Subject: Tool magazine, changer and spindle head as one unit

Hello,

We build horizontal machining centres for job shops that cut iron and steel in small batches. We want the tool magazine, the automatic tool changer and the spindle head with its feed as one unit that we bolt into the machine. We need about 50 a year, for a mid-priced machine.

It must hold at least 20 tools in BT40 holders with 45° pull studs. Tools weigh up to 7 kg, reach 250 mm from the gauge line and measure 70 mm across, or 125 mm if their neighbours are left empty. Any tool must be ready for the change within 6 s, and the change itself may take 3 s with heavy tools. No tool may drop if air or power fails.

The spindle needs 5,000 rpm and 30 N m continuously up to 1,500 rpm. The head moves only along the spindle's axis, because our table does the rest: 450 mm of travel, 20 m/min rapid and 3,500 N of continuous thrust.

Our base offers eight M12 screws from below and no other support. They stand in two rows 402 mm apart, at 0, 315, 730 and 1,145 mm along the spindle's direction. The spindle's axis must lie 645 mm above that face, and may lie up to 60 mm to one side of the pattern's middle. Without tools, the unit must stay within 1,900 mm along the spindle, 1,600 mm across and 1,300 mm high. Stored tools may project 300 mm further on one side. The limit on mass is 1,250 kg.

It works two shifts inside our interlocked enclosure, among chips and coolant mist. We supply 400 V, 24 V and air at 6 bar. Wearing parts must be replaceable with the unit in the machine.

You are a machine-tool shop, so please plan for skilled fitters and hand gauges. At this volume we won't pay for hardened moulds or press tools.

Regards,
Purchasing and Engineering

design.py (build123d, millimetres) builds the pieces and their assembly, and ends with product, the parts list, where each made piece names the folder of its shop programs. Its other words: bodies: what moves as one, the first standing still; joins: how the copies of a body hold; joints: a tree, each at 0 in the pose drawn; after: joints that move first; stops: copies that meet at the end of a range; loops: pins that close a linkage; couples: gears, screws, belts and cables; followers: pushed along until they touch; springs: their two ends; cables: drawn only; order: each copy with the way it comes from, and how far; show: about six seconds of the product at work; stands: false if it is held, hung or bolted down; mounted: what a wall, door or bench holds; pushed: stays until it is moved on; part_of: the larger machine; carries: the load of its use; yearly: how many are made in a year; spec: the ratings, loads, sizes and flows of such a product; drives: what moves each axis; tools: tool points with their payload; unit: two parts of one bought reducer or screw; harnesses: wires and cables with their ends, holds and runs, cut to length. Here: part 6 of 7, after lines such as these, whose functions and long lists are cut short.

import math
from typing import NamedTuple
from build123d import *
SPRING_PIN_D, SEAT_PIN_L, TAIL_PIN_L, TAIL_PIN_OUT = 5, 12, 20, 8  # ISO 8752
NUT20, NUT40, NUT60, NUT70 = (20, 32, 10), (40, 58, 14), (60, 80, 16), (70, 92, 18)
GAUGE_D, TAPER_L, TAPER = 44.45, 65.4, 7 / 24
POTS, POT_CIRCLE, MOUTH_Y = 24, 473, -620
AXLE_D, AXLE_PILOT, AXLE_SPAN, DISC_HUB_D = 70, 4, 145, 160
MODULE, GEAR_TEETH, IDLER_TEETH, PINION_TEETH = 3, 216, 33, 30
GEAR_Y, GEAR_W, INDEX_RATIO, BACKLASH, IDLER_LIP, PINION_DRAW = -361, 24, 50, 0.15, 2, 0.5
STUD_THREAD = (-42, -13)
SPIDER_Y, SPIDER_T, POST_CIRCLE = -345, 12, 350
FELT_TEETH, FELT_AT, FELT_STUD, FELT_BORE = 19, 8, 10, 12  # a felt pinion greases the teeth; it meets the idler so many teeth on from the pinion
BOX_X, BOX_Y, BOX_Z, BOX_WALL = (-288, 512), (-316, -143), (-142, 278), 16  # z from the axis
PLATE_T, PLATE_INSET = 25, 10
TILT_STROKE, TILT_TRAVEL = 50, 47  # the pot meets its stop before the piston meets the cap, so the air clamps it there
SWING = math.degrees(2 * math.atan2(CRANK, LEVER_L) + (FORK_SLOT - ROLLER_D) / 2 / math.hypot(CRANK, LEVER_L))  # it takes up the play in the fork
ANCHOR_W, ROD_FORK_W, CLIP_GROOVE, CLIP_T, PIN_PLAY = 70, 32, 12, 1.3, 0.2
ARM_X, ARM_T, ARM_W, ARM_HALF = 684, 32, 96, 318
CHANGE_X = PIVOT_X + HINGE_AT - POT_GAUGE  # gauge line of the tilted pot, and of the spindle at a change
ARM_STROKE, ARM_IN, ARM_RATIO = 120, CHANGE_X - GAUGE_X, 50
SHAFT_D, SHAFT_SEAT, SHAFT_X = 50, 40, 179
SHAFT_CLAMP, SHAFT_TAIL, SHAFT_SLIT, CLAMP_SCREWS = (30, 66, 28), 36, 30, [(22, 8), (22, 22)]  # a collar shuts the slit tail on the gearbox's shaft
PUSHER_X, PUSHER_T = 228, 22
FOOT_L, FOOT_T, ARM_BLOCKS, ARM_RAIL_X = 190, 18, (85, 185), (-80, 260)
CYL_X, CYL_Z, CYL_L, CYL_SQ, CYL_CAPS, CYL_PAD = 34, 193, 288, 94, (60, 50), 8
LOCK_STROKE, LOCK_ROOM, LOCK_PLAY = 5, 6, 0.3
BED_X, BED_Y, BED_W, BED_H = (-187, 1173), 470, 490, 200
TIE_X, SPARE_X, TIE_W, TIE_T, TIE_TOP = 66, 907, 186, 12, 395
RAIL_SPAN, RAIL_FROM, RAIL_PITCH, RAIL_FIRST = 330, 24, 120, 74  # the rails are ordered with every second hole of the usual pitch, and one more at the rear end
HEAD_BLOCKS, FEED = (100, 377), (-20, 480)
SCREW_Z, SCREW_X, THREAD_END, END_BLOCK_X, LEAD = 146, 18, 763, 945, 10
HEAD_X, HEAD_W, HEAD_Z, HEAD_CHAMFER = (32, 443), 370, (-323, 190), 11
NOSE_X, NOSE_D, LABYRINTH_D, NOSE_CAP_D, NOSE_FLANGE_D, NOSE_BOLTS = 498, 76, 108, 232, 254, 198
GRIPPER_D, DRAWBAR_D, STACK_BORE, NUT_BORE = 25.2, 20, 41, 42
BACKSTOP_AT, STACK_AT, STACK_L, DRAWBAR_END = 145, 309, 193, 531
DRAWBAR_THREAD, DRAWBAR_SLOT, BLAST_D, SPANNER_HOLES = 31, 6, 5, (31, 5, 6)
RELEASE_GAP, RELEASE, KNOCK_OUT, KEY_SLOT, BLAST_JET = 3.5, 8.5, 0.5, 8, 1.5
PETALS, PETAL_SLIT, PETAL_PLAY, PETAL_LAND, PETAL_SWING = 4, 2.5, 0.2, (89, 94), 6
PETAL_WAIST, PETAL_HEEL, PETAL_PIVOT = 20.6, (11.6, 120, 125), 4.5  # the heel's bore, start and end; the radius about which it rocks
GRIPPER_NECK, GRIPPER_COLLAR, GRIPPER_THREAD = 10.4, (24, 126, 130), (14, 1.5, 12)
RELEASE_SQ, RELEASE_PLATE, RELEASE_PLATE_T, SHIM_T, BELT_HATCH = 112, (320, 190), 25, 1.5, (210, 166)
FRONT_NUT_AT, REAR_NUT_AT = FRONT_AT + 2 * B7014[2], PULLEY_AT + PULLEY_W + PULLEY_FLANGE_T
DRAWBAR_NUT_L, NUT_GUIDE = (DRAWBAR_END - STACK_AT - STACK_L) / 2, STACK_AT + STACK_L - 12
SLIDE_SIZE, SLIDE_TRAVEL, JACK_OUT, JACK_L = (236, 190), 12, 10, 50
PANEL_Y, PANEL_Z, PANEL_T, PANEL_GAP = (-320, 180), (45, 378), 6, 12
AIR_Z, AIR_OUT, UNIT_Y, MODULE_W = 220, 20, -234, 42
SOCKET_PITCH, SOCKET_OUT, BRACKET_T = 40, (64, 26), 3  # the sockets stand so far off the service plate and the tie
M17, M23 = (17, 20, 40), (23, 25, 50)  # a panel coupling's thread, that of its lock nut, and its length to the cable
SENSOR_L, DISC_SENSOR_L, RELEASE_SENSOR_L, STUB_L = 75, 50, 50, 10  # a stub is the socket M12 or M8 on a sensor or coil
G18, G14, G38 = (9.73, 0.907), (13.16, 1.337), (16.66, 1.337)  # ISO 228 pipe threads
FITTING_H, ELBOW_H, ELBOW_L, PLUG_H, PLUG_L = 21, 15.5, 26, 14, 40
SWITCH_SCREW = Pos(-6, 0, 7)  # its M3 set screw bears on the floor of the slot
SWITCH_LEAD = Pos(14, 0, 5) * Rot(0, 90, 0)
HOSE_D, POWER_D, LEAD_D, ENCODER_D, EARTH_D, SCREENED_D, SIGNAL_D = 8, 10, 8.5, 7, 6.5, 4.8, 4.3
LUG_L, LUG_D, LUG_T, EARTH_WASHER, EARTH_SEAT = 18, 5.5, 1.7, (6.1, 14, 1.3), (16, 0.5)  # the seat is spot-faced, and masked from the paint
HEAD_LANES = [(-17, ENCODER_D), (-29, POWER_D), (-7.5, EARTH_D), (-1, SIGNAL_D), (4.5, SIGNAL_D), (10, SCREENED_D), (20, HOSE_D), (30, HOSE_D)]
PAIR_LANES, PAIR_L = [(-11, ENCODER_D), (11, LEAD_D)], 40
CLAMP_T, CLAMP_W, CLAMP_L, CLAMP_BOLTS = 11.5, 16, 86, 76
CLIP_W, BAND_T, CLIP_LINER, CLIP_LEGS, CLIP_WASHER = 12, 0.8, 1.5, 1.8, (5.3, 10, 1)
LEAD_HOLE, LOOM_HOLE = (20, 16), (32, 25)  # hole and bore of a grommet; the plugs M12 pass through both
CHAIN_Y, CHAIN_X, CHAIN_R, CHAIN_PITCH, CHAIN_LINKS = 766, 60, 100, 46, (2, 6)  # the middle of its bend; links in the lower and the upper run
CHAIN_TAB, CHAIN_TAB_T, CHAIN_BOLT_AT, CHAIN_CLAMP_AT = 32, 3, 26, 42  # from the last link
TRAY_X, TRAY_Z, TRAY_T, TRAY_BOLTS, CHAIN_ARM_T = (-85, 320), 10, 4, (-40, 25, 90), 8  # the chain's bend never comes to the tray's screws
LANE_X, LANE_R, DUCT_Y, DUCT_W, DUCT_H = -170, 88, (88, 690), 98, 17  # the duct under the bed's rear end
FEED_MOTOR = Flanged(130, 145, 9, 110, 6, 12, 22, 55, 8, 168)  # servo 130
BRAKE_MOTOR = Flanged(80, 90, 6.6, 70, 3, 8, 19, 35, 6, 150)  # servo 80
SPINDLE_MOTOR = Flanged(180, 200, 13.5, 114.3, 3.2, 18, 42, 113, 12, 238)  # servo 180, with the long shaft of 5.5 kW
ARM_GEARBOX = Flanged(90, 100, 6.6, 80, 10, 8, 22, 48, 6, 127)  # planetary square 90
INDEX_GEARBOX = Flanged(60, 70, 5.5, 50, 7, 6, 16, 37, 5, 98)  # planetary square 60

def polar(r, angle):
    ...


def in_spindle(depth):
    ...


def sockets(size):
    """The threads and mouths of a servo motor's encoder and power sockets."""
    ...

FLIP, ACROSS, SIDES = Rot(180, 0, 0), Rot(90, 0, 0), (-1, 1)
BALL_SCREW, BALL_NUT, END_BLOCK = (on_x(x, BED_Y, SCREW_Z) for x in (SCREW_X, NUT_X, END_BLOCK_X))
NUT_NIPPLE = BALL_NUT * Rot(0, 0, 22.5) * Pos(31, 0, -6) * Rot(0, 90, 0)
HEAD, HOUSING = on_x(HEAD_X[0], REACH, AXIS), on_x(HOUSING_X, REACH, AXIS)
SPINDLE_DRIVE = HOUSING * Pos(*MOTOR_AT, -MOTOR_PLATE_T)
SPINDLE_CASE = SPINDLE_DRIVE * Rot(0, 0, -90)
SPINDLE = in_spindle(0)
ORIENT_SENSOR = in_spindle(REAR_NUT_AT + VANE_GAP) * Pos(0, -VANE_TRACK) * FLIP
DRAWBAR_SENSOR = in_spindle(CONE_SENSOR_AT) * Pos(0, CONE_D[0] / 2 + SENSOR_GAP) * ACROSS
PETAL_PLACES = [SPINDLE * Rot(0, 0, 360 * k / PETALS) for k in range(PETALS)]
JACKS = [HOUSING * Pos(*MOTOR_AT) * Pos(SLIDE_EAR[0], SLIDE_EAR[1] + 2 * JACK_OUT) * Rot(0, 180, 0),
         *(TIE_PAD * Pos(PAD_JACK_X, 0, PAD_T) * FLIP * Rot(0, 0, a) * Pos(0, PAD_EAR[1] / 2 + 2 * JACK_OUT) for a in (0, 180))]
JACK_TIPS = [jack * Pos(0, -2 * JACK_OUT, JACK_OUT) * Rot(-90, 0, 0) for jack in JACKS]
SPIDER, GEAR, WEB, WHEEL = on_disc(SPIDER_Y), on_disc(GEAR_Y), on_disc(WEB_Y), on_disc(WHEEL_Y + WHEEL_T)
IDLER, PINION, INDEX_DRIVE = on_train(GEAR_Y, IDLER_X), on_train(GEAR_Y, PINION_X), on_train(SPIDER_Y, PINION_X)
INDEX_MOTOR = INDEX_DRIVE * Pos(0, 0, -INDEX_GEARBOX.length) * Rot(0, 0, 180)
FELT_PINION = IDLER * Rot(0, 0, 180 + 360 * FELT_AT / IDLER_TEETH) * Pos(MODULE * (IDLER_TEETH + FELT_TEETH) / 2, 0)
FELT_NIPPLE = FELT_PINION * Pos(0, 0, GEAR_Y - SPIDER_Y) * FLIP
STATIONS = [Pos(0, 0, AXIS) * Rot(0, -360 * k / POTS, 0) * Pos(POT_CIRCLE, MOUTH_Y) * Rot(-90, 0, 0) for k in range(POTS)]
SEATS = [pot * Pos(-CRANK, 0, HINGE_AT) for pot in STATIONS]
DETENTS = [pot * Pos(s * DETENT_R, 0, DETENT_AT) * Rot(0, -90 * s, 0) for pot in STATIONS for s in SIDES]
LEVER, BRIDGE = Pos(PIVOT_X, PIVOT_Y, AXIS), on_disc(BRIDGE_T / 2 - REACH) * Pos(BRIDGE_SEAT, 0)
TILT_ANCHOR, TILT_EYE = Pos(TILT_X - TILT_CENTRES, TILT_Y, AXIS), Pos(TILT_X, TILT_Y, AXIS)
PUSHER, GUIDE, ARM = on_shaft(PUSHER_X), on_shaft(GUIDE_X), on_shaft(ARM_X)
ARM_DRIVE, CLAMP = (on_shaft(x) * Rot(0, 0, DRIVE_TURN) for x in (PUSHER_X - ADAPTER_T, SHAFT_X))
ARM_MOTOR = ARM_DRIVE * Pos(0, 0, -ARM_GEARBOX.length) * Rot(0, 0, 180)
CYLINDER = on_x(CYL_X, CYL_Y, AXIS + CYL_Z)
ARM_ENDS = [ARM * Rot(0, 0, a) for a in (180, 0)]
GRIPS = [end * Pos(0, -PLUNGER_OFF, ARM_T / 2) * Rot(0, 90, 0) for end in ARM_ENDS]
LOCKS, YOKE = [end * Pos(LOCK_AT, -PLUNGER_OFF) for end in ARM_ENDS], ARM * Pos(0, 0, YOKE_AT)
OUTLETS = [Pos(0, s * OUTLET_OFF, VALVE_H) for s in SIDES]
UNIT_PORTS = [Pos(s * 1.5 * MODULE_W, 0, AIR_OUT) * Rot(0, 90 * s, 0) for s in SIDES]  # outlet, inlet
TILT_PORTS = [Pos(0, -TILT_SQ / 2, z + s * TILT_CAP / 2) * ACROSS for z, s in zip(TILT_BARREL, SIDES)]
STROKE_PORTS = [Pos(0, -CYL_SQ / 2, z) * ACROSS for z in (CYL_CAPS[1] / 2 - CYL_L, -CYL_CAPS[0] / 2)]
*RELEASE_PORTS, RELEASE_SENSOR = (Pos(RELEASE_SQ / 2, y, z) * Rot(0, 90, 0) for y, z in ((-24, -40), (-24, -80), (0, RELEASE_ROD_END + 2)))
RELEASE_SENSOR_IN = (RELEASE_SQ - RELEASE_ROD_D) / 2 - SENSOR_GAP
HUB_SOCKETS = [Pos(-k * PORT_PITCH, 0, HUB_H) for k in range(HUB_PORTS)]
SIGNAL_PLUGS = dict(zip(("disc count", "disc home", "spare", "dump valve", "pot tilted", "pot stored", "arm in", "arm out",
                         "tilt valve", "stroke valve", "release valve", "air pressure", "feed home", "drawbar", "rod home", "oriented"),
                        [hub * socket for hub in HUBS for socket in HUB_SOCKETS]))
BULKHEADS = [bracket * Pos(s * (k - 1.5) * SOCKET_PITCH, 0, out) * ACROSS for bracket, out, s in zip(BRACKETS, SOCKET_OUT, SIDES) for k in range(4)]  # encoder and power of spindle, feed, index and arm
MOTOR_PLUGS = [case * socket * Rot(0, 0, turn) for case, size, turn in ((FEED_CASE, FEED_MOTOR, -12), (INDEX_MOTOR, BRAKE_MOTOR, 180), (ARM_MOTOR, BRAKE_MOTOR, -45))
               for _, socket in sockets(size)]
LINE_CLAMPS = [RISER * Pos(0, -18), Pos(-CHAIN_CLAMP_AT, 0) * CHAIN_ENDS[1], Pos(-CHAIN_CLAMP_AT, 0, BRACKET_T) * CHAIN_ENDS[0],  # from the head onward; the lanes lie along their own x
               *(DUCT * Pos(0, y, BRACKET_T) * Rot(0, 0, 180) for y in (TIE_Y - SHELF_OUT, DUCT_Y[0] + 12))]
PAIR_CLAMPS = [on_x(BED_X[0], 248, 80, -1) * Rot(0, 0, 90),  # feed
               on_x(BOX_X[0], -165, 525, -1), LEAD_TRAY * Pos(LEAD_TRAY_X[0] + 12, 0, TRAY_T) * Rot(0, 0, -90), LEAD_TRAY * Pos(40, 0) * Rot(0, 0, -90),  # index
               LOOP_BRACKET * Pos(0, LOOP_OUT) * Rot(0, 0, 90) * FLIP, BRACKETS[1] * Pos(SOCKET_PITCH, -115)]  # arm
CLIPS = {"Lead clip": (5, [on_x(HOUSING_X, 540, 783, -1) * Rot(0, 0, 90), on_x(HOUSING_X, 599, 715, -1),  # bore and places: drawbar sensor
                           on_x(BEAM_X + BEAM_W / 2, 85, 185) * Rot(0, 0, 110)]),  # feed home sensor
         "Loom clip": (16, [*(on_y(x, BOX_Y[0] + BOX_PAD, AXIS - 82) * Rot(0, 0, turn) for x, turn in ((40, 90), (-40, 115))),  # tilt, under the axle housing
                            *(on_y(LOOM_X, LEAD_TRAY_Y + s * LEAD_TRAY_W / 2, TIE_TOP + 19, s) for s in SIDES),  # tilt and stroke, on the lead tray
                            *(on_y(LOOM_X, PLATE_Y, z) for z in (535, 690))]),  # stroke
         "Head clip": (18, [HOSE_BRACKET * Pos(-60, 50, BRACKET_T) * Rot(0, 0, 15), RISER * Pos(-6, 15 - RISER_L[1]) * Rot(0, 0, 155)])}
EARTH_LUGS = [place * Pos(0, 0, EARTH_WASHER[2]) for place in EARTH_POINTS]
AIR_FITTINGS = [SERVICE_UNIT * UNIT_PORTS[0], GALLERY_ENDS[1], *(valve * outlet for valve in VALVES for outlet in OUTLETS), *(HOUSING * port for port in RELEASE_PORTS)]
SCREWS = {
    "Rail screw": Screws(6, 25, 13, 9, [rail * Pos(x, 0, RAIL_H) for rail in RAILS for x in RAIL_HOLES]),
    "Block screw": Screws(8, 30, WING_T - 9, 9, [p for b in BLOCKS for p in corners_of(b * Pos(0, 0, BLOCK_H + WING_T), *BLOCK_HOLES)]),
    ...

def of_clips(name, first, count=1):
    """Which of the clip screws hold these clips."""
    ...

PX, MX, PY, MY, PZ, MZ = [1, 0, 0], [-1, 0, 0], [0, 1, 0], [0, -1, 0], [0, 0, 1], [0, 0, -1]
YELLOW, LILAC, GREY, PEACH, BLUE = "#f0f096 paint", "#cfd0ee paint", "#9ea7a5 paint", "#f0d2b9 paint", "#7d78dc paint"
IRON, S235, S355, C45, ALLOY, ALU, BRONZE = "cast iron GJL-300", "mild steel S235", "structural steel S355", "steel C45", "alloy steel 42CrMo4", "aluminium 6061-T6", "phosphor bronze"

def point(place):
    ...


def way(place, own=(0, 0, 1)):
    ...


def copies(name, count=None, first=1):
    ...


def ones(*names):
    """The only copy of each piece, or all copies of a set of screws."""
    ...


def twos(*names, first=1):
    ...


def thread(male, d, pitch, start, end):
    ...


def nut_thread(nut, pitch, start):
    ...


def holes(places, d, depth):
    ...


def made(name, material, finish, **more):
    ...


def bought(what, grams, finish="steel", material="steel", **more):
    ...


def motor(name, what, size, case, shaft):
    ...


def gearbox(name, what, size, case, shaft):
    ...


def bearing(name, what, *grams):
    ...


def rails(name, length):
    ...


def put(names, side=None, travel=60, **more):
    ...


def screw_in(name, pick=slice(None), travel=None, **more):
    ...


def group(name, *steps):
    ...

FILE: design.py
def pot_steps(k):
    """One pot is built aside on its seat."""
    n, pot, pair = k + 1, STATIONS[k], slice(2 * k, 2 * k + 2)
    return [group(f"roller {n}", put(f"Roller sleeve-{n}"), put(f"Roller-{n}", way(pot, PY))),
            group(f"pot {n}", put(f"Pot-{n}"), put(twos("Key pin", first=2 * n - 1), MY),
                  *[put([f"Detent body-{j + 1}", f"Detent ball-{j + 1}"], way(DETENTS[j], MZ)) for j in (2 * k, 2 * k + 1)],
                  put(f"Hinge bush-{n}", way(pot, PY), 80), put(f"Pot seat-{n}", way(pot, MX), 90), put(f"Hinge pin-{n}", way(pot, PY), 100), put(twos("Tail pin", first=2 * n - 1), PY),
                  put(f"Pot tail-{n}", PY), screw_in("Tail screw", pair, 90), put(f"@roller {n}", PY), put(f"Roller pin-{n}", way(pot, PY), 120))]


def claw_steps(k):
    n, out, pair = k + 1, way(ARM_ENDS[k], PX), slice(2 * k, 2 * k + 2)
    return [put(f"Claw-{n}", MX), screw_in("Claw screw", pair), put(f"Claw key-{n}", MX), screw_in("Claw key screw", slice(k, n)),
            put(f"Grip spring-{n}", out, 380), put(f"Grip plunger-{n}", out, 320), screw_in("Plunger screw", slice(k, n))]


def joint(name, kind, on, moves, place, axis, span=None, **more):
    return {"name": name, "type": kind, "on": on, "moves": moves, "at": point(place), "axis": axis, **({"range": list(span)} if span else {}), **more}


def pipe_thread(size, length):
    return [thread(True, *size, -length, 0)]


def ports(places, size, depth):
    return [thread(False, *size, point(p), point(p * Pos(0, 0, -depth))) for p in places]


def fit(name, places, travel=30, first=1):
    """Each copy goes on along its own axis."""
    return [put(f"{name}-{first + k}", way(place), travel) for k, place in enumerate(places)]


def jack_steps(k):
    n, out = k + 1, JACK_TIPS[k]
    return [group(f"jack {n}", put(f"Jack screw-{n}"), put(f"Jack nut-{n}", way(out, MZ)), put(f"Jack block-{n}", way(out, MZ))),
            put(f"@jack {n}", way(JACKS[k]), 30), screw_in("Jack block screw", slice(2 * k, 2 * n))]


def clamp_steps(name, count, k):
    """Both halves of a clamp, and its so many screws."""
    out = way(SCREWS[f"{name} screw"].places[count * k])
    return [put(f"{name}-{2 * k + 1}", out, 15), put(f"{name}-{2 * k + 2}", out, 15), screw_in(f"{name} screw", slice(count * k, count * (k + 1)))]


def ahead(place, distance):
    return place * Pos(0, 0, distance)


def clip_screw(name, k, part="screw"):
    return f"Clip {part}-{of_clips(name, k).stop}"


def clip_parts(name, k):
    return [f"{name}-{k + 1}", f"{name} liner-{k + 1}", clip_screw(name, k, "washer"), clip_screw(name, k)]


def clip_steps(name, *picks):
    """Each clip is closed round its lines and screwed down."""
    return [put(clip_parts(name, k)[part], way(CLIPS[name][1][k]), 20) for k in picks for part in (slice(2), 2, 3)]


def signal_plug(name):
    return f"Signal plug-{list(SIGNAL_PLUGS).index(name) + 1}"


def plug_in(*names):
    return put([signal_plug(name) for name in names], MX, 15)


# ---------------------------------------------------------------- wiring
# All jackets are oil-proof PUR. A screen lies all round on the shell of the plug at each end, and every end has a marker sleeve with its name. Spiral wrap stops at each clip.
MOTOR_AMPS, BRAKE_AMPS, ENCODER_AMPS, COIL_AMPS, SENSOR_AMPS = {"Spindle": 13, "Feed": 5, "Index": 2.6, "Arm": 2.6}, 0.5, 0.2, 0.125, 0.02
ENCODER_CORES = [("5V", "white"), ("0V", "brown"), ("DATA+", "green"), ("DATA-", "yellow"), ("CLOCK+", "grey"), ("CLOCK-", "pink"), ("PTC+", "blue"), ("PTC-", "red")]  # four twisted pairs
CHAIN_RUN = round(sum(CHAIN_LINKS) * CHAIN_PITCH + 2 * CHAIN_CLAMP_AT + math.pi / 2 * (LINE_CLAMPS[1].position.Z - LINE_CLAMPS[2].position.Z - 2 * CLAMP_T))  # from clamp to clamp


def end(on, by, place, **more):
    return {"on": on, "by": by, "at": point(place), "out": way(place), **more}


def port_end(name):
    """A plug in a signal box."""
    box = 1 + (SIGNAL_PLUGS[name].position.Z < AIR_Z)
    return end(f"Signal box-{box}", "M12 4", ahead(SIGNAL_PLUGS[name], PLUG_L), drawn=signal_plug(name), after=signal_plug(name), keyed=f"marker sleeve and port label: {name}")


def stub_end(on, place, by="M12 4", **more):
    """A plug on a sensor or coil."""
    return end(on, by, ahead(place, STUB_L), keyed="marker sleeve", **more)


def sensor_end(on, place, length=SENSOR_L, **more):
    return stub_end(on, ahead(place * FLIP, length), **more)


def hose_end(n, **more):
    return end(f"Air fitting-{n}", "fitting", ahead(AIR_FITTINGS[n - 1], FITTING_H), **more)


def lug_end(n, on):
    return end(on, "ring M6", EARTH_LUGS[n - 1] * Pos(LUG_L, 0, LUG_D / 2) * Rot(0, 90, 0), drawn=f"Earth lug-{n}", after=f"Earth screw-{n}", row=way(EARTH_LUGS[n - 1]))


def line_hold(k, lane):
    """A lane of a line clamp; those at the chain's ends point to its bend."""
    clamp = LINE_CLAMPS[k]
    return {"by": f"Line clamp-{2 * k + 1}", "at": point(clamp * Pos(HEAD_LANES[lane][0], 0, CLAMP_T)), "along": PX if k in (1, 2) else way(clamp, PY), "after": f"Line clamp screw-{2 * k + 1}"}


def pair_hold(k, lane):
    clamp = PAIR_CLAMPS[k]
    return {"by": f"Pair clamp-{2 * k + 1}", "at": point(clamp * Pos(PAIR_LANES[lane][0], 0, CLAMP_T)), "along": way(clamp, PY), "after": f"Pair clamp screw-{k + 1}"}


def clip_hold(name, k):
    d, places = CLIPS[name]
    return {"by": f"{name} liner-{k + 1}", "at": point(ahead(places[k], d / 2 + CLIP_LINER + BAND_T)), "along": way(places[k], PY), "after": clip_screw(name, k)}


def lane_holds(name, lane, count=len(LINE_CLAMPS)):
    return {f"{name} {clamp}": line_hold(k, lane) for k, clamp in enumerate(("riser", "moving end", "fixed end", "bed", "duct end")[:count])}


def lane_runs(name, lane):
    """A line's own lane from the riser through the chain, and along the duct's floor to the near side of the bed."""
    off, d = HEAD_LANES[lane]
    bend = [[round(v, 1) for v in (Vector(LANE_X + LANE_R, CHAIN_Y - LANE_R, TRAY_Z + BRACKET_T + CLAMP_T) + polar(1.01 * (LANE_R + off), 90 + 15 * (k + 0.5)))] for k in range(6)]
    floor = [[LANE_X - off, y, TRAY_Z + BRACKET_T + d / 2 + 0.2] for y in (600, 280)]
    return [[f"{name} riser", 190, f"{name} moving end"], {"via": [f"{name} moving end", CHAIN_RUN, f"{name} fixed end"], "chain": True},
            {"via": [f"{name} fixed end", 0, *bend, *floor, f"{name} bed"], "in": "Line duct-1"}]


def hose(start, stop):  # cut 18 longer at each end, for what goes into the fitting
    return {"kind": "PU hose 8x6 blue", "d": HOSE_D, "from": start, "to": stop}


def sensor_cable(name, kind="3x0.25 PUR chain cable", d=SIGNAL_D):  # pins and colours of IEC 60947-5-2
    return {"kind": kind, "d": d, "from": name, "to": f"{name} port",
            "cores": [["+24V", "1", "1", "brown", SENSOR_AMPS], ["0V", "3", "3", "blue", SENSOR_AMPS], [name.upper(), "4", "4", "black", SENSOR_AMPS / 2]]}


def valve_cable(name, coils):  # pins of ISO 20401: coil 14 on 4, coil 12 on 2
    cores = [[f"{name.upper()} {coil}", pin, pin, colour, COIL_AMPS] for coil, pin, colour in (("14", "4", "black"), ("12", "2", "white"))[:coils]]
    return {"kind": f"{coils + 1}x0.25 PUR cable", "d": SIGNAL_D, "from": name, "to": f"{name} port", "cores": [["0V", "3", "3", "blue", COIL_AMPS], *cores]}


def cordset(cable, device, *route, **holds):
    """One sensor's or valve's own cable to its port."""
    name = cable["from"]
    return {"name": name.capitalize(), "after": signal_plug(name), "ends": {name: device, cable["to"]: port_end(name)}, "holds": holds, "runs": [[name, *route, cable["to"]]], "cables": [cable]}


def servo_lead(motor, power, holds, *runs):
    """A motor's encoder lead (0) or power lead (1), from its plug to its socket on a bracket."""
    n, role, net, amps = list(MOTOR_AMPS).index(motor), ("Encoder", "Power")[power], motor.upper(), MOTOR_AMPS[motor]
    by, size, socket = ("M17 12", M17, f"Encoder socket-{n + 1}") if not power else ("M17 7", M17, f"Power socket-{n}") if n else ("M23 6", M23, "Spindle power socket-1")
    if power:
        cores = [(f"{net} U", "1", "black", amps), (f"{net} V", "2", "brown", amps), (f"{net} W", "3" if n else "6", "grey", amps), ("PE", "PE", "green-yellow", 0)]
        cores += [(f"{net} BRAKE+", "4", "red 0.5 mm2", BRAKE_AMPS), (f"{net} BRAKE-", "5", "white 0.5 mm2", BRAKE_AMPS)] * (n > 1)
        kind, d = f"{('4x2.5', '4x1.5', '4x0.75+2x0.5')[min(n, 2)]} screened orange PUR chain cable, 1000 V", LEAD_D if n else POWER_D
    else:
        cores = [(f"{net} {name}", str(k + 1), colour, ENCODER_AMPS if k < 2 else SENSOR_AMPS) for k, (name, colour) in enumerate(ENCODER_CORES)]
        kind, d = "8x0.25 screened green PUR chain cable, twisted pairs", ENCODER_D
    if n:
        angled = MOTOR_PLUGS[2 * n - 2 + power]
        plug = end(f"{motor} motor case-1", by, angled * Pos(PLUG_L, 0, PLUG_H), drawn=f"{role} plug-{n}", exit=way(angled, PX))
    else:
        plug = end("Spindle motor case-1", by, SPINDLE_CASE * sockets(SPINDLE_MOTOR)[power][1])
    bulkhead = end(("Socket bracket-1", "Connector bracket-1")[n // 2], by, ahead(BULKHEADS[2 * n + power], size[2]), drawn=socket, after=socket, keyed=f"insert coding {n + 1}")
    return {"name": f"{motor} {role.lower()}", "after": plug.get("drawn", "Release sensor-1"), "ends": {"motor": plug, "socket": bulkhead}, "holds": holds, "runs": list(runs),
            "cables": [{"kind": kind, "d": d, "from": "motor", "to": "socket", "cores": [[name, pin, pin, colour, load] for name, pin, colour, load in cores]}]}


def cylinder_loom(name, after, throttles, switches, signals, outlet, clips, *runs):
    """The two hoses of a cylinder and the leads of its two switches, wrapped together from clip to clip; outlet: the number of its valve's first fitting."""
    holds, ends = {key: clip_hold("Loom clip", k) for key, k in clips.items()}, {}
    for k, (side, signal) in enumerate(zip(("rear", "front"), signals)):
        ends |= {side: end(f"{name} throttle-{k + 1}", "fitting", throttles[k] * Pos(ELBOW_L, 0, ELBOW_H) * Rot(0, 90, 0)), f"{side} outlet": hose_end(outlet + k, after=holds["tray"]["after"]),
                 signal: end(f"{name} switch-{k + 1}", "lead", switches[k] * SWITCH_LEAD), f"{signal} port": port_end(signal)}
    return {"name": f"{name} loom", "after": after, "ends": ends, "holds": holds, "runs": list(runs),
            "cables": [*(hose(side, f"{side} outlet") for side in ("rear", "front")), *map(sensor_cable, signals)]}


def head_loom(trunk, fans):
    """The head's earth bond, sensor cables and hoses. They are wrapped together on the head only. fans: each line's way to the hose bracket, and its last length on the riser and at the service plate."""
    ends = {"earth": lug_end(5, "Belt housing-1"), "earth port": lug_end(2, "Service plate-1"),
            "oriented": sensor_end("Orient sensor-1", ORIENT_SENSOR, exit=PY), "drawbar": sensor_end("Drawbar sensor-1", DRAWBAR_SENSOR, exit=PY),
            "rod home": stub_end("Release sensor-1", ahead(HOUSING * RELEASE_SENSOR, RELEASE_SENSOR_L - RELEASE_SENSOR_IN), "M8 3"),
            **{f"{name} port": port_end(name) for name in ("oriented", "rod home", "drawbar")},
            "release": hose_end(10), "release port": hose_end(7), "return": hose_end(9), "return port": hose_end(8)}
    holds = {"housing": clip_hold("Lead clip", 0), "edge": clip_hold("Lead clip", 1), "bracket": clip_hold("Head clip", 0), "tongue": clip_hold("Head clip", 1)}
    runs = [{"via": ["bracket", trunk, "tongue"], "cover": "spiral"}]
    for lane, (name, (first, gather, *last)) in enumerate(fans.items(), 2):
        holds |= lane_holds(name, lane)
        runs += [[name, *first, "bracket"], ["tongue", gather, f"{name} riser"], *lane_runs(name, lane),
                 {"via": [f"{name} bed", 0, f"{name} duct end"], "in": "Line duct-1"}, [f"{name} duct end", *last, f"{name} port"]]
    return {"name": "Head loom", "after": "Release sensor-1", "ends": ends, "holds": holds, "runs": runs,
            "cables": [{"kind": "1x6 green-yellow PUR chain cable", "d": EARTH_D, "from": "earth", "to": "earth port", "cores": [["PE", "1", "1", "green-yellow", 0]]},
                       sensor_cable("oriented"), sensor_cable("rod home"), sensor_cable("drawbar", "3x0.25 screened PUR chain cable", SCREENED_D),
                       hose("release", "release port"), hose("return", "return port")]}


def earth_bond(name, n, *route):
    return {"name": f"{name} earth", "after": f"Earth lug-{n}", "ends": {"plate": lug_end(n, "Service plate-1"), "casting": lug_end(n + 3, f"{name}-1")},
            "runs": [["plate", *route, "casting"]], "wires": [["PE", "plate.1", "casting.1", "6 mm2 green-yellow flex"]]}


BALL_SCREW_SET = "ball screw and nut 25 x 10, thread 815 long, 29 kN"
SUPPORT = "BK20 screw support with a preloaded pair of angular contact bearings, axis 34 high"
BRAKE_SERVO = "servo motor, flange 80, 750 W, 3000 rpm, absolute encoder, PTC thermal protector, keyed shaft 19, brake 2.4 N m"
RELEASE_UNIT = "tandem air cylinder for tool release 140 x 12, 18 kN at 6 bar, air blast through the rod, jet 1.5"
STROKE_UNIT = "tie-rod air cylinder 80 x 120, long rod, cushioned, with two reed switches, 3016 N at 6 bar"
TILT_UNIT = "ISO air cylinder 63 x 50 with rear eye and fork end, cushioned, with two reed switches, 1870 N at 6 bar"
GREASER = "felt lubrication pinion, module 3, 19 teeth, on its axle M10 with a grease port"
DETENT = "ball plunger M16 x 33, socket, steel, 65 to 125 N, self-locking with a nylon patch"
POLES = (("Encoder", "12 pins, 60 V"), ("Power", "7 pins with earth, 630 V 14 A"))
DRAG_CHAIN = "drag chain 25 x 70 inside, R 100, 15 links, snap-open, with three rows of separators and end brackets"
P_CLIP = "retaining clip DIN 3016, {} x 12, steel with a rubber profile, hole 5.3"
GRIPPER = "BT40 pull stud gripper, 45 deg, four sprung petals, M14 x 1.5, air through, 12 kN"
ARM_OUT, CHANGE, OPEN = ARM_IN + ARM_STROKE, CHANGE_X - NOSE_X, RELEASE_GAP + RELEASE
SLIDE = [*ones("Saddle", "Block screw", "Nut bracket", "Nut bracket screw", "Home dog", "Dog screw"), *copies("Rail block", 4), *copies("Grease nipple", 4), "Dowel-1", "Dowel-10"]
GRIP_LOCK = [*ones("Lock yoke", "Lock rod", "Yoke screw"), *twos("Lock plunger")]
RAIL_SCREWS_BEHIND = [name for name, p in zip(copies("Rail screw"), SCREWS["Rail screw"].places) if p.position.X < HEAD_X[1]]

product = {
    "name": "Disc tool magazine and changer with spindle head, for a horizontal machining centre",
    "yearly": 50,
    "part_of": "horizontal machining centre",
    "stands": False,
    "mounted": ["Bed-1"],  # the changer overhangs the soles, so the bed is bolted down first; the guards are the host's interlocked enclosure
    "pieces": {
        **made("Bed", IRON, YELLOW), **made("Saddle", IRON, GREY), **made("Nut bracket", C45, "blackened steel"), **made("End block", C45, "zinc steel"),
        **made("Feed motor plate", S235, "zinc steel"), **made("Home dog", S235, "zinc steel"), **made("Warning plate", ALU, "#f5c400 paint"),
        **made("Tie leg", S355, PEACH), **made("Tie gusset", S355, PEACH), **made("Tie plate", S355, PEACH), **made("Tie flange", S355, PEACH),
        **made("Tie post", S355, PEACH), **made("Tie pad", S355, PEACH), **made("Stop block", S235, "zinc steel"), **made("Jack block", S235, "zinc steel"),
        **made("Service plate", S235, "zinc steel"), **made("Plate spacer", ALU, "aluminium"), **made("Valve manifold", ALU, "anodised aluminium"),
        **made("Connector bracket", S235, "zinc steel"), **made("Chain tray", S235, "zinc steel"), **made("Chain arm", S235, "zinc steel"), **made("Line bracket", S235, "zinc steel"),
        **made("Line clamp", "acetal (POM)", "black plastic"), **made("Pair clamp", "acetal (POM)", "black plastic"), **made("Pulley flange", "steel DC01", "zinc steel"),
        **made("Head", IRON, GREY), **made("Belt housing", IRON, "#b9b7e6 paint"), **made("Belt cover", "steel DC01", "#b9b7e6 paint"), **made("Motor slide", S235, "zinc steel"),
        **made("Quill", IRON, "steel"), **made("Nose cap", C45, "blackened steel"), **made("Labyrinth ring", C45, "steel"),
        **made("Spindle", "nitriding steel 31CrMoV9", "ground steel", threads=[nut_thread(NUT70, 2, FRONT_NUT_AT), nut_thread(NUT60, 2, REAR_NUT_AT)]),
        **made("Drive key", ALLOY, "blackened steel"), **made("Pulley spacer", C45, "steel"),
        **made("Spindle pulley", C45, "blackened steel"), **made("Motor pulley", C45, "blackened steel"), **made("Orient vane", "steel DC01", "zinc steel"),
        **made("Drawbar", ALLOY, "steel", threads=[thread(True, DRAWBAR_D, 1.5, DRAWBAR_END - DRAWBAR_THREAD, DRAWBAR_END),
                                                   thread(False, *GRIPPER_THREAD[:2], GRIPPER_COLLAR[2], GRIPPER_COLLAR[2] + GRIPPER_THREAD[2] + 2)]),
        **made("Cone nut", ALLOY, "steel", threads=[thread(False, DRAWBAR_D, 1.5, DRAWBAR_END - DRAWBAR_NUT_L, DRAWBAR_END)]),
        **made("Drawbar nut", ALLOY, "steel", threads=[thread(False, 20, 1.5, 0, DRAWBAR_NUT_L)]),
        **made("Release plate", S355, "zinc steel"), **made("Release shim", "steel DC01", "zinc steel"), **made("Box cover", "steel DC01", LILAC),
        **made("Box", IRON, LILAC), **made("Back plate", S235, "#e9dfe4 paint"), **made("Axle housing", C45, "blackened steel"),
        **made("Axle", C45, "steel", threads=[thread(True, NUT60[0], 2, -AXLE_SPAN - NUT60[2] - 2, -AXLE_SPAN)]),
        **made("Axle spacer", S235, "steel"), **made("Spider", S235, LILAC), **made("Ring post", S235, "zinc steel"),
        **made("Guide ring", S355, "zinc steel"), **made("Track segment", "UHMW-PE", "white plastic"), **made("Ring bridge", "acetal (POM)", "white plastic"),
        **made("Index gear", "ductile iron", LILAC), **made("Idler gear", C45, "steel"),
        **made("Idler stud", C45, "steel", threads=[thread(True, 20, 1.5, *STUD_THREAD)]),
        **made("Idler washer", C45, "steel"), **made("Pinion", C45, "steel"), **made("Pinion washer", C45, "steel"),
        **made("Wheel", "aluminium A356", YELLOW), **made("Web", S235, "#9496a8 paint"), **made("Disc hub", C45, "blackened steel"),
        **made("Pot", "PA6 cast", "#dcdaf2 plastic"), **made("Pot seat", "cast steel", "zinc steel"), **made("Pot tail", "aluminium A356", BLUE),
        **made("Roller sleeve", BRONZE, "#b9e6ee paint"), **made("Roller", BRONZE, "bronze"), **made("Hinge bush", BRONZE, "bronze"),
        **made("Tilt lever", C45, "steel"), **made("Lever bracket", C45, "blackened steel"), **made("Cylinder anchor", C45, "blackened steel"),
        **made("Cylinder pad", S235, "zinc steel"), **made("Pusher plate", S235, GREY), **made("Carriage foot", S235, GREY),
        **made("Gearbox adapter", ALU, "aluminium"), **made("Shaft guide", S235, "zinc steel"),
        **made("Arm shaft", ALLOY, "chrome", threads=[thread(True, NUT40[0], 1.5, SHAFT_TAIL, PUSHER_X + 3 - SHAFT_X)]),
        **made("Arm collar", C45, "#2420b4 paint"), **made("Arm", C45, "zinc steel"), **made("Arm hub", C45, "zinc steel"), **made("Arm cap", C45, "nickel"),
        **made("Claw", ALLOY, "steel"), **made("Claw key", ALLOY, "steel"), **made("Grip plunger", ALLOY, "ground steel"),
        **made("Grip spring", "spring steel", "steel"), **made("Lock plunger", ALLOY, "ground steel"), **made("Lock spring", "spring steel", "steel"),
        **made("Lock yoke", S235, "zinc steel"), **made("Lock rod", BRONZE, "bronze"),
        **made("Socket bracket", S235, "zinc steel"), **made("Line duct", S235, "zinc steel"), **made("Lead tray", S235, "zinc steel"),
        **made("Loop bracket", S235, "zinc steel"), **made("Hose bracket", S235, "zinc steel"),

        **rails("Rail", BED_X[1] - RAIL_FROM), **rails("Arm rail", ARM_RAIL_X[1] - ARM_RAIL_X[0]),
        "Ball screw": bought(BALL_SCREW_SET, 3700, threads=[thread(True, 20, 1, -53, -38)]), "Ball nut": bought(BALL_SCREW_SET, 572, threads=holes([BALL_NUT.inverse() * NUT_NIPPLE], 6, 8)),
        "Support block": bought(SUPPORT, 1035, "blackened steel"), "Support inner rings": bought(SUPPORT, 123),
        "Coupling": bought("bellows coupling 15 N m, 49 x 59, clamp hubs bored 22 and 17", 215, "aluminium", "aluminium"),
        **motor("Feed motor", "servo motor, flange 130, 1.5 kW, 7.2 N m at 2000 rpm, top speed 3000 rpm, absolute encoder, PTC thermal protector, plain shaft 22", FEED_MOTOR, 7000, 500),
        **motor("Spindle motor", "AC spindle servo motor, flange 180, 5.5 kW, 35 N m at 1500 rpm, top speed 6000 rpm, encoder, PTC thermal protector, keyed shaft 42", SPINDLE_MOTOR, 20200, 2800),
        **motor("Index motor", BRAKE_SERVO, BRAKE_MOTOR, 2506, 374), **motor("Arm motor", BRAKE_SERVO, BRAKE_MOTOR, 2506, 374),
        **gearbox("Index gearbox", "planetary gearbox 60, ratio 50, 55 N m, keyed input 19", INDEX_GEARBOX, 1350, 130),
        **gearbox("Arm gearbox", "planetary gearbox 90, ratio 50, 130 N m, keyed input 19", ARM_GEARBOX, 3608, 340),
        **bearing("End bearing", "BEARING 6004"), **bearing("Idler bearing", "BEARING 6004"), **bearing("Axle bearing", "BEARING 6212"), **bearing("Shaft bearing", "BEARING 6008"),
        **bearing("Front bearing", "angular contact bearing 7014, 70 x 110 x 20, 15 deg, P4", 400, 210),
        **bearing("Rear bearing", "angular contact bearing 7012, 60 x 95 x 18, 15 deg, P4", 270, 145),
        **{name: bought(f"precision lock nut M{size[0]} x {pitch}, {size[1]} x {size[2]}, radial screws", grams, "blackened steel", threads=[thread(False, size[0], pitch, 0, size[2])])
           for name, size, pitch, grams in (("Support lock nut", NUT20, 1, 20), ("Shaft lock nut", NUT40, 1.5, 140), ("Rear lock nut", NUT60, 2, 260),
                                            ("Axle lock nut", NUT60, 2, 260), ("Front lock nut", NUT70, 2, 370))},
        "Pulley key": bought("parallel key DIN 6885 A 10 x 8 x 28", 16), "Arm key": bought("parallel key DIN 6885 A 12 x 8 x 50", 36),
        "Gripper body": bought(GRIPPER, 50, "blackened steel", "hardened steel", threads=[thread(True, *GRIPPER_THREAD[:2], GRIPPER_COLLAR[2], GRIPPER_COLLAR[2] + GRIPPER_THREAD[2])]),
        "Gripper petal": bought(GRIPPER, 16, "ground steel", "hardened steel"),
        "Guide bush": bought("wrapped bush 50 x 55 x 25, PTFE-lined", 80, "blackened steel"),
        "Shaft wiper": bought("rod wiper 50 x 56 x 5, NBR lip in a steel case", 6, "black rubber", "rubber NBR"),
        "End circlip": bought("circlip DIN 471 20 x 1.2", 1.3, "blackened steel", "spring steel", flexible=True),
        "Felt pinion": bought(GREASER, 30, "grey felt", "felt"),
        "Felt pinion axle": bought(GREASER, 45, "zinc steel", threads=[thread(True, FELT_STUD, 1.5, GEAR_Y - SPIDER_Y, GEAR_Y - SPIDER_Y + SPIDER_T),
                                                                       *holes([FELT_PINION.inverse() * FELT_NIPPLE], 6, 7)]),
        "Pivot bush": bought("wrapped bush 12 x 14 x 20, PTFE-lined", 6, "blackened steel"), "Eye bush": bought("wrapped bush 16 x 18 x 15, PTFE-lined", 6, "blackened steel"),
        "Shaft clamp": bought("heavy slit clamping collar 30 x 66 x 28 for two screws M8", 530, "blackened steel",
                              threads=holes([CLAMP.inverse() * ahead(p, -SCREWS["Shaft clamp screw"].grip) for p in SCREWS["Shaft clamp screw"].places], 8, 20)),
        "Seat pin": bought(f"slotted spring pin {SPRING_PIN_D} x {SEAT_PIN_L}, ISO 8752", 1.2, "blackened steel", "spring steel"),
        "Tail pin": bought(f"slotted spring pin {SPRING_PIN_D} x {TAIL_PIN_L}, ISO 8752", 2, "blackened steel", "spring steel"), "Tie pad washer": {"bought": "ISO7089 M12"},
        "Disc spring stack": bought("76 disc springs DIN 2093 A 40 x 20.4 x 2.25 in 38 pairs with a hardened end washer 3, free length 208, 9 kN on a holder", 1270, "blackened steel", "spring steel"),
        "Belt": bought("timing belt round-tooth 8 mm, 30 wide, endless, 720 long, 90 teeth", 115, "black rubber", "rubber", flexible=True),
        "Release cylinder": bought(RELEASE_UNIT, 8500, "aluminium", "aluminium", threads=ports(RELEASE_PORTS, G14, 12.5) + ports([RELEASE_SENSOR], (8, 1), 38)
                                   + holes([HOUSING.inverse() * ahead(p, -RELEASE_PLATE_T - SHIM_T) for p in SCREWS["Release screw"].places], 10, 24)),
        "Release rod": bought(RELEASE_UNIT, 490, "chrome"),
        "Stroke cylinder": bought(STROKE_UNIT, 3000, "aluminium", "aluminium",
                                  threads=holes([CYLINDER.inverse() * p * Pos(0, 0, -PLATE_T - CYL_PAD) for p in SCREWS["Cylinder screw"].places], 10, 16) + ports(STROKE_PORTS, G38, 12.5)),
        "Stroke rod": bought(STROKE_UNIT, 1700, "chrome", threads=[thread(True, 20, 1.5, PUSHER_X - 16 - CYL_X, PUSHER_X + PUSHER_T + 16 - CYL_X)]),
        "Tilt cylinder": bought(TILT_UNIT, 1750, "anodised aluminium", "aluminium", threads=ports(TILT_PORTS, G38, 12.5)), "Tilt rod": bought(TILT_UNIT, 900, "chrome"),
        **{name: bought(unit, 8, "black plastic", "PA6", threads=[thread(False, 3, 0.5, point(ahead(SWITCH_SCREW, 1)), point(ahead(SWITCH_SCREW, -10)))])
           for name, unit in (("Tilt switch", TILT_UNIT), ("Stroke switch", STROKE_UNIT))},
        "Release sensor": bought("inductive sensor M8 x 50, flush, 2 mm, PNP 24 V, for a plug M8", 18, "nickel", "brass", threads=[thread(True, 8, 1, -RELEASE_SENSOR_IN, 0)]),
        "Drawbar sensor": bought("analogue inductive sensor M12 x 75, 0 to 6 mm, 0 to 10 V, 24 V, for a plug M12", 40, "nickel", "brass", threads=[thread(True, 12, 1, -66, 0)]),
        "Service unit": bought("air service unit G1/4: lockable shut-off valve, filter regulator 40 um with gauge, soft-start dump valve 24 V 3 W for a plug M12, 1200 L/min", 720, "aluminium", "aluminium",
                               threads=ports(UNIT_PORTS, G14, 12.5)),
        **{name: bought(f"pneumatic solenoid valve 5/2, G1/4, 24 V DC 3 W, {kind}, for a plug M12 and a manifold, with port seals", grams, "aluminium", "aluminium", threads=ports(OUTLETS, G14, 10))
           for name, kind, grams in (("Impulse valve", "two coils", 240), ("Release valve", "spring return", 200))},
        "Pressure switch": bought("pressure switch G1/4, set to 5 bar, PNP 24 V, for a plug M12", 60, "nickel", "brass", threads=pipe_thread(G14, 7)),
        "Air fitting": bought("push-in pneumatic fitting G1/4, 8 mm tube, straight, 10 bar", 23, "nickel", "brass", threads=pipe_thread(G14, 7)),
        "Tilt throttle": bought("push-in elbow with one-way throttle G3/8, 8 mm tube, 10 bar", 60, "nickel", "brass", threads=pipe_thread(G38, 7)),
        "Stroke throttle": bought("push-in elbow with one-way throttle G3/8, 8 mm tube, 10 bar", 60, "nickel", "brass", threads=pipe_thread(G38, 7)),
        "Silencer": bought("sintered bronze silencer G1/8", 9, "brass", "sintered bronze", threads=pipe_thread(G18, 6)),
        "Gallery plug": bought("screw plug G1/4 with its seal, DIN 908", 13, "nickel", "brass", threads=pipe_thread(G14, 7)),
        "Signal box": bought("sensor and actuator junction box, 8 ports M12, trunk socket M23, 24 V, IP67", 260, "black plastic", "PBT", threads=ports(HUB_SOCKETS, (12, 1), 9)),
        "Signal plug": bought("circular connector M12 A, 4 pins, cable plug", 14, "black plastic", "PA6 and brass", threads=pipe_thread((12, 1), 7)),
        "Port cap": bought("screw cap for a socket M12", 2, "black plastic", "PA6", threads=pipe_thread((12, 1), 7)),
        **{f"{name} plug": bought(f"circular connector M17, {poles}, angled cable plug", 70, "nickel", "zinc", threads=[thread(False, 17, 1, -8, 0)]) for name, poles in POLES},
        **{f"{name} socket": bought(f"circular connector M17, {poles}, panel coupling with cable grip", 75, "nickel", "zinc", threads=[thread(True, 20, 1.5, -12, -2)]) for name, poles in POLES},
        "Socket nut": bought("brass lock nut M20 x 1.5", 6, "nickel", "brass", threads=[thread(False, 20, 1.5, 0, 4)]),
        "Spindle power socket": bought("circular connector M23, 6 pins with earth, 630 V 28 A, panel coupling with cable grip", 130, "nickel", "zinc", threads=[thread(True, M23[1], 1.5, -12, -2)]),
        "Spindle socket nut": bought("brass lock nut M25 x 1.5", 10, "nickel", "brass", threads=[thread(False, M23[1], 1.5, 0, 4)]),
        "Earth lug": bought("bare ring terminal 6 mm2, M6", 3, "tin", "copper"),
        "Earth washer": bought("toothed contact lock washer M6, 6.1 x 14 x 1.3", 1.3, "zinc steel", "spring steel"),  # its teeth are left out
        **{f"{name} grommet": bought(f"rubber grommet for a hole {hole}, wall {wall}, bore {bore}", grams, "black rubber", "rubber NBR")
           for name, (hole, bore), wall, grams in (("Beam", LEAD_HOLE, TIE_T, 3), ("Plate", LEAD_HOLE, PANEL_T, 2), ("Entry", LOOM_HOLE, BOX_WALL, 9))},
        **{name: bought(P_CLIP.format(d), round(2.5 + 0.27 * d, 1), "zinc steel", "zinc steel") for name, (d, _) in CLIPS.items()},
        **{f"{name} liner": bought(P_CLIP.format(d), round(0.2 + 0.1 * d, 1), "black rubber", "rubber", flexible=True) for name, (d, _) in CLIPS.items()},
        "Drag chain": bought(DRAG_CHAIN, 760, "black plastic", "PA6-GF30"), "Chain bracket": bought(DRAG_CHAIN, 12, "black plastic", "PA6-GF30"),
        "Dowel": bought("hardened dowel pin 10 m6 x 40, steel, ISO 8734", 25, "ground steel", "hardened steel, 60 HRC"),
        "Diamond dowel": bought("hardened locating pin 10 m6 x 40 with a diamond head, steel", 22, "ground steel", "hardened steel, 60 HRC"),
        "Buffer": bought("rubber buffer 20 x 15, stud M6 x 12", 12, "black rubber", "rubber NR on steel", threads=pipe_thread((6, 1), 12)),
        "Grease nipple": bought("grease nipple M6, DIN 71412 A, straight", 3, "zinc steel", threads=pipe_thread((6, 1), 5.5)),
        "Ball nut nipple": bought("grease nipple M6, DIN 71412 C, 90 degrees", 8, "zinc steel", threads=pipe_thread((6, 1), 5.5)),
        "Jack screw": {"bought": f"ISO4017 M8x{JACK_L}"}, "Jack nut": {"bought": "ISO4032 M8"}, "Motor slide washer": {"bought": "ISO7089 M10"}, "Clip washer": {"bought": "ISO7089 M5"},
        "Detent body": bought(DETENT, 36, "blackened steel", threads=[thread(True, 16, 2, -33, 0)]), "Detent ball": bought(DETENT, 4, material="hardened steel"),
        "Disc sensor": bought("inductive sensor M12, flush, 2 mm, PNP 24 V, for a plug M12", 33, "nickel", "brass", threads=[thread(True, 12, 1, -42, 0)]),
        **{name: bought("inductive sensor M12 x 75, flush, 2 mm, PNP 24 V, for a plug M12", 40, "nickel", "brass", threads=[thread(True, 12, 1, -68, 0)]) for name in ("Feed home sensor", "Orient sensor")},
        "Holder": bought("BT40 side-lock tool holder 20 x 75", 1250, "ground steel", threads=[thread(False, 16, 2, 6 - TAPER_L, 32 - TAPER_L)]),
        "Pull stud": bought("BT40 pull stud, 45 deg", 80, "blackened steel", threads=[thread(True, 16, 2, 5, 25)]),
        "Key pin": bought("grooved pin 6 x 50, grooved over half its length, steel, ISO 8741", 11), "Hinge pin": {"bought": "ISO2338 10x60"},
        "Roller pin": {"bought": "ISO2338 8x100"}, "Pivot pin": {"bought": "ISO2338 12x50"}, "Pin clip": {"bought": "DIN6799 12"},
        **{name: bought(f"clevis pin 16 with head and groove, for a fork {width} wide", round(1.6 * width) + 14, "zinc steel") for name, width in (("Anchor pin", ANCHOR_W), ("Rod pin", ROD_FORK_W))},
        "Idler nut": {"bought": "ISO7040 M20x1.5"}, "Rod nut": {"bought": "ISO4035 M20x1.5", "finish": "blackened steel"}, "Cap bolt": {"bought": "ISO4017 M12x35"},
        "Pulley set screw": {"bought": "ISO4026 M8x8"}, "Switch screw": {"bought": "ISO4026 M3x10"},
        **{name: {"bought": f"ISO4762 M{s.d}x{s.length}" + " with thread lock" * (name in ("Hose bracket screw", "Loop bracket screw"))} for name, s in SCREWS.items()},
    },
    "bodies": {
        "frame": ["Bed-1"],
        "head": [*SLIDE, *ones("Ball nut", "Ball nut screw", "Head", "Head screw", "Quill", "Quill screw", "Nose cap", "Nose cap screw", "Belt housing", "Housing screw", "Belt cover",
                               "Belt cover screw", "Release shim", "Release cylinder", "Release screw", "Motor slide", "Motor slide screw", "Spindle motor case", "Spindle motor screw", "Belt"),
                 *ones("Ball nut nipple", "Jack block", "Jack screw", "Jack nut", "Chain arm", "Chain arm screw", "Orient sensor", "Release plate", "Release plate screw"), *copies("Motor slide washer", 4),
                 *twos("Jack block screw", "Front bearing outer", "Rear bearing outer"), *twos("Air fitting", first=9), *copies("Line clamp", 4), *copies("Line clamp screw", 4),
                 *ones("Release sensor", "Drawbar sensor", "Drag chain", "Hose bracket", "Hose bracket screw"), *twos("Chain screw", first=3), "Earth washer-5", "Earth lug-5", "Earth screw-5",
                 *(part for name in ("Lead clip", "Head clip") for k in range(2) for part in clip_parts(name, k))],
        "feed screw": ones("Ball screw", "Support inner rings", "Support lock nut", "End bearing inner", "End circlip", "Coupling", "Feed motor shaft"),
        "spindle": [*ones("Spindle", "Labyrinth ring", "Drive key screw", "Front lock nut", "Pulley spacer", "Pulley key", "Spindle pulley", "Rear lock nut", "Disc spring stack"),
                    *ones("Pulley flange", "Orient vane"), *twos("Drive key", "Front bearing inner", "Rear bearing inner")],
        "spindle rotor": ones("Spindle motor shaft", "Motor pulley", "Pulley set screw"),
        "release rod": ones("Release rod"),
        "drawbar": ones("Drawbar", "Gripper body", "Drawbar nut", "Cone nut"),
        **{f"petal {n}": [f"Gripper petal-{n}"] for n in range(1, PETALS + 1)},
        "disc": [*ones("Wheel", "Wheel screw", "Web", "Web screw", "Disc hub", "Index gear", "Gear screw", "Axle", "Axle spacer", "Axle lock nut", "Seat screw"),
                 *twos("Axle bearing inner"), *twos("Dowel", first=7), *copies("Pot seat", POTS), *copies("Seat pin", 2 * POTS), *copies("Hinge pin", POTS)],
        **{f"pot {n}": [*(f"{name}-{n}" for name in ("Pot", "Hinge bush", "Pot tail", "Roller pin", "Roller sleeve", "Roller")),
                        *twos("Tail screw", "Tail pin", "Key pin", "Detent body", *["Detent ball"] * (n > 1), first=2 * n - 1)] for n in range(1, POTS + 1)},
        **{f"detent ball {n}": [f"Detent ball-{n}"] for n in (1, 2)},
        "idler": ["Idler gear-1", *twos("Idler bearing outer")], "felt pinion": ones("Felt pinion"),
        "pinion": ones("Pinion", "Pinion washer", "Pinion screw", "Index gearbox shaft"),
        "index rotor": ones("Index motor shaft", "Index gearbox hub"),
        "tilt lever": ones("Tilt lever", "Pivot bush", "Eye bush", "Ring bridge", "Bridge screw"), "tilt cylinder": ["Tilt cylinder-1", *twos("Tilt switch", "Switch screw", "Tilt throttle")],
        "tilt rod": ["Tilt rod-1", "Rod pin-1", "Pin clip-2"],
        "carriage": [*ones("Pusher plate", "Pusher screw", "Carriage foot", "Foot screw", "Stroke rod", "Shaft bearing outer", "Gearbox adapter", "Adapter screw", "Arm gearbox case",
                           "Arm gearbox screw", "Arm motor case", "Arm motor screw"), *twos("Arm rail block", "Rod nut"), *twos("Grease nipple", first=5),
                     "Encoder plug-3", "Power plug-3", *ones("Loop bracket", "Loop bracket screw"), *twos("Pair clamp", first=9), "Pair clamp screw-5"],
        "arm": [*ones("Arm", "Arm shaft", "Shaft clamp", "Shaft clamp screw", "Shaft bearing inner", "Shaft lock nut", "Arm gearbox shaft", "Arm collar", "Arm key", "Arm hub", "Arm cap", "Cap bolt", "Claw screw",
                      "Claw key screw", "Plunger screw"), *twos("Claw", "Claw key", "Grip spring", "Lock spring", "Holder", "Pull stud")],
        "arm rotor": ones("Arm motor shaft", "Arm gearbox hub"),
        **{f"grip plunger {n}": [f"Grip plunger-{n}"] for n in (1, 2)},
        "grip lock": GRIP_LOCK,
    },
    "joins": [  # bearing rings, wrapped bushes and their seats may be drawn at the nominal size, without the interference of their fit
        *[[gusset, plate, "weld"] for gusset in twos("Tie gusset") for plate in ones("Tie leg", "Tie plate", "Tie flange")],  # MAG fillets
        *[[f"Tie {a}-1", f"Tie {b}-1", "weld"] for a, b in (("plate", "leg"), ("flange", "leg"), ("flange", "plate"), ("post", "plate"), ("pad", "post"))],
        *[[f"Dowel-{k + 1}", f"{seat}-1", "press"] for k, seat in enumerate(["Saddle"] + ["Tie pad"] * 2 + ["Back plate"] * 3 + ["Disc hub"] * 2 + ["Bed", "Saddle", "Back plate"])],
        ["Diamond dowel-1", "Bed-1", "press"],
        *[[f"Beam grommet-{n}", f"Tie gusset-{n}", "press"] for n in (1, 2)], ["Entry grommet-1", "Box-1", "press"], ["Plate grommet-1", "Service plate-1", "press"],
        ["End bearing inner-1", "Ball screw-1", "press"], ["Labyrinth ring-1", "Spindle-1", "press"], ["Disc hub-1", "Axle-1", "press"],
        ["Guide bush-1", "Shaft guide-1", "press"], ["Shaft wiper-1", "Shaft guide-1", "press"], ["Lock rod-1", "Lock yoke-1", "press"], ["End circlip-1", "Ball screw-1", "snap"],
        ["Pivot pin-1", "Lever bracket-1", "press"], ["Pin clip-1", "Anchor pin-1", "snap"], ["Pin clip-2", "Rod pin-1", "snap"],
        *[[ring, "Idler gear-1", "press"] for ring in twos("Idler bearing outer")], *[[ring, "Axle housing-1", "press"] for ring in twos("Axle bearing outer")],
        *[[f"{a}-{n}", f"{b}-{n}", "press"] for n in range(1, POTS + 1) for a, b in (("Hinge pin", "Pot seat"), ("Roller pin", "Pot tail"), ("Roller", "Roller sleeve"), ("Hinge bush", "Pot"))],
        *[[pin, f"{seat}-{n}", "press"] for n in range(1, POTS + 1) for name, seat in (("Key pin", "Pot"), ("Tail pin", "Pot tail"), ("Seat pin", "Pot seat")) for pin in twos(name, first=2 * n - 1)],
        ["Pivot bush-1", "Tilt lever-1", "press"], ["Eye bush-1", "Tilt lever-1", "press"], ["Motor pulley-1", "Spindle motor shaft-1", "press"],
        ["Coupling-1", "Ball screw-1", "clamp"], ["Coupling-1", "Feed motor shaft-1", "clamp"], ["Shaft clamp-1", "Arm shaft-1", "clamp"],
    ],
    "joints": [
        joint("index", "hinge", "frame", "disc", SPIDER, PY),
        joint("idler", "hinge", "frame", "idler", IDLER, PY),
        joint("felt pinion", "hinge", "frame", "felt pinion", FELT_PINION, PY),
        joint("pinion", "hinge", "frame", "pinion", INDEX_DRIVE, PY),
        joint("index rotor", "hinge", "frame", "index rotor", INDEX_MOTOR, PY),
        *[joint(f"pot {k + 1}", "hinge", "disc", f"pot {k + 1}", seat, way(seat, MY), (0, 90)) for k, seat in enumerate(SEATS)],
        *[joint(f"detent {k + 1}", "slide", "pot 1", f"detent ball {k + 1}", place, way(place, MZ), (0, 3.5)) for k, place in enumerate(DETENTS[:2])],
        joint("tilt lever", "hinge", "frame", "tilt lever", LEVER, MZ, (0, SWING)),
        joint("tilt swivel", "hinge", "frame", "tilt cylinder", TILT_ANCHOR, PZ, (-1, 2)),
        joint("tilt", "slide", "tilt cylinder", "tilt rod", TILT_EYE, PX, (0, TILT_TRAVEL), after={"arm turn": 90}),
        joint("arm stroke", "slide", "frame", "carriage", PUSHER, PX, (ARM_IN, ARM_OUT), after={"arm turn": 90}),
        joint("arm turn", "hinge", "carriage", "arm", PUSHER, PX),
        joint("arm rotor", "hinge", "carriage", "arm rotor", ARM_MOTOR, PX),
        *[joint(f"grip {k + 1}", "slide", "arm", f"grip plunger {k + 1}", grip * Pos(0, 0, ARM_HALF), way(grip), (-7, 1), after={"grip lock": LOCK_STROKE}) for k, grip in enumerate(GRIPS)],
        joint("grip lock", "slide", "arm", "grip lock", LOCKS[1], PX, (0, LOCK_ROOM)),
        joint("feed", "slide", "frame", "head", BALL_NUT, PX, FEED, after={"arm turn": 90}),
        joint("feed screw", "hinge", "frame", "feed screw", BALL_SCREW, PX),
        joint("spindle", "hinge", "head", "spindle", SPINDLE, PX),
        joint("spindle rotor", "hinge", "head", "spindle rotor", SPINDLE_DRIVE, PX),
        joint("release", "slide", "head", "release rod", HOUSING, PX, (0, OPEN)),
        joint("drawbar", "slide", "spindle", "drawbar", in_spindle(BACKSTOP_AT), PX, (0, RELEASE)),
        *[joint(f"petal {k + 1}", "hinge", "drawbar", f"petal {k + 1}", petal * Pos(PETAL_PIVOT, 0, PETAL_HEEL[1]), way(petal, MY), (0, PETAL_SWING)) for k, petal in enumerate(PETAL_PLACES)],
    ],
    "loops": [{"between": ["tilt rod", "tilt lever"], "at": point(TILT_EYE), "axis": PZ}],
    "couples": [
        {"follows": "idler", "drive": "index", "ratio": -GEAR_TEETH / IDLER_TEETH, "between": ["Idler gear-1", "Index gear-1"]},
        {"follows": "pinion", "drive": "idler", "ratio": -IDLER_TEETH / PINION_TEETH, "between": ["Pinion-1", "Idler gear-1"]},
        {"follows": "felt pinion", "drive": "idler", "ratio": -IDLER_TEETH / FELT_TEETH, "between": ["Felt pinion-1", "Idler gear-1"]},
        {"follows": "index rotor", "drive": "pinion", "ratio": INDEX_RATIO, "between": ["Index gearbox hub-1", "Index gearbox shaft-1"], "unit": True},
        {"follows": "arm rotor", "drive": "arm turn", "ratio": ARM_RATIO, "between": ["Arm gearbox hub-1", "Arm gearbox shaft-1"], "unit": True},
        {"follows": "feed screw", "drive": "feed", "ratio": -360 / LEAD, "between": ["Ball screw-1", "Ball nut-1"], "unit": True},
        {"follows": "spindle rotor", "drive": "spindle", "between": ["Motor pulley-1", "Spindle pulley-1"], "belt": "Belt-1"},
    ],
    "followers": [
        *[{"joint": f"pot {n}", "between": [f"Roller-{n}", "Tilt lever-1"], "pushed": True} for n in range(1, POTS + 1)],
        *[{"joint": f"grip {n}", "between": [f"Grip plunger-{n}", f"Holder-{n}"], "toward": 1} for n in (1, 2)],
        {"joint": "grip lock", "between": ["Lock rod-1", "Shaft guide-1"], "toward": -1},
        *[{"joint": f"detent {n}", "between": [f"Detent ball-{n}", *twos("Pull stud")], "toward": -1} for n in (1, 2)],
        {"joint": "drawbar", "between": ["Cone nut-1", "Release rod-1"], "toward": -1},  # with a holder clamped, the petals on its stud hold the bar off its stop
        *[{"joint": f"petal {n}", "between": [f"Gripper petal-{n}", "Spindle-1"], "toward": 1} for n in range(1, PETALS + 1)],  # the gripper's own spring spreads them
    ],
    "stops": [*[{"joint": f"pot {n}", "at": at, "between": [f"{name}-{n}", f"Pot seat-{n}"]} for n in range(1, POTS + 1) for at, name in ((0, "Pot"), (90, "Roller"))],
              {"joint": "tilt", "at": TILT_TRAVEL, "between": ["Roller-1", "Pot seat-1"]}, {"joint": "drawbar", "at": 0, "between": ["Drawbar-1", "Spindle-1"]},
              {"joint": "grip lock", "at": 0, "between": ["Lock yoke-1", "Arm collar-1"]}, {"joint": "grip lock", "at": LOCK_ROOM, "between": ["Lock yoke-1", "Arm-1"]}],
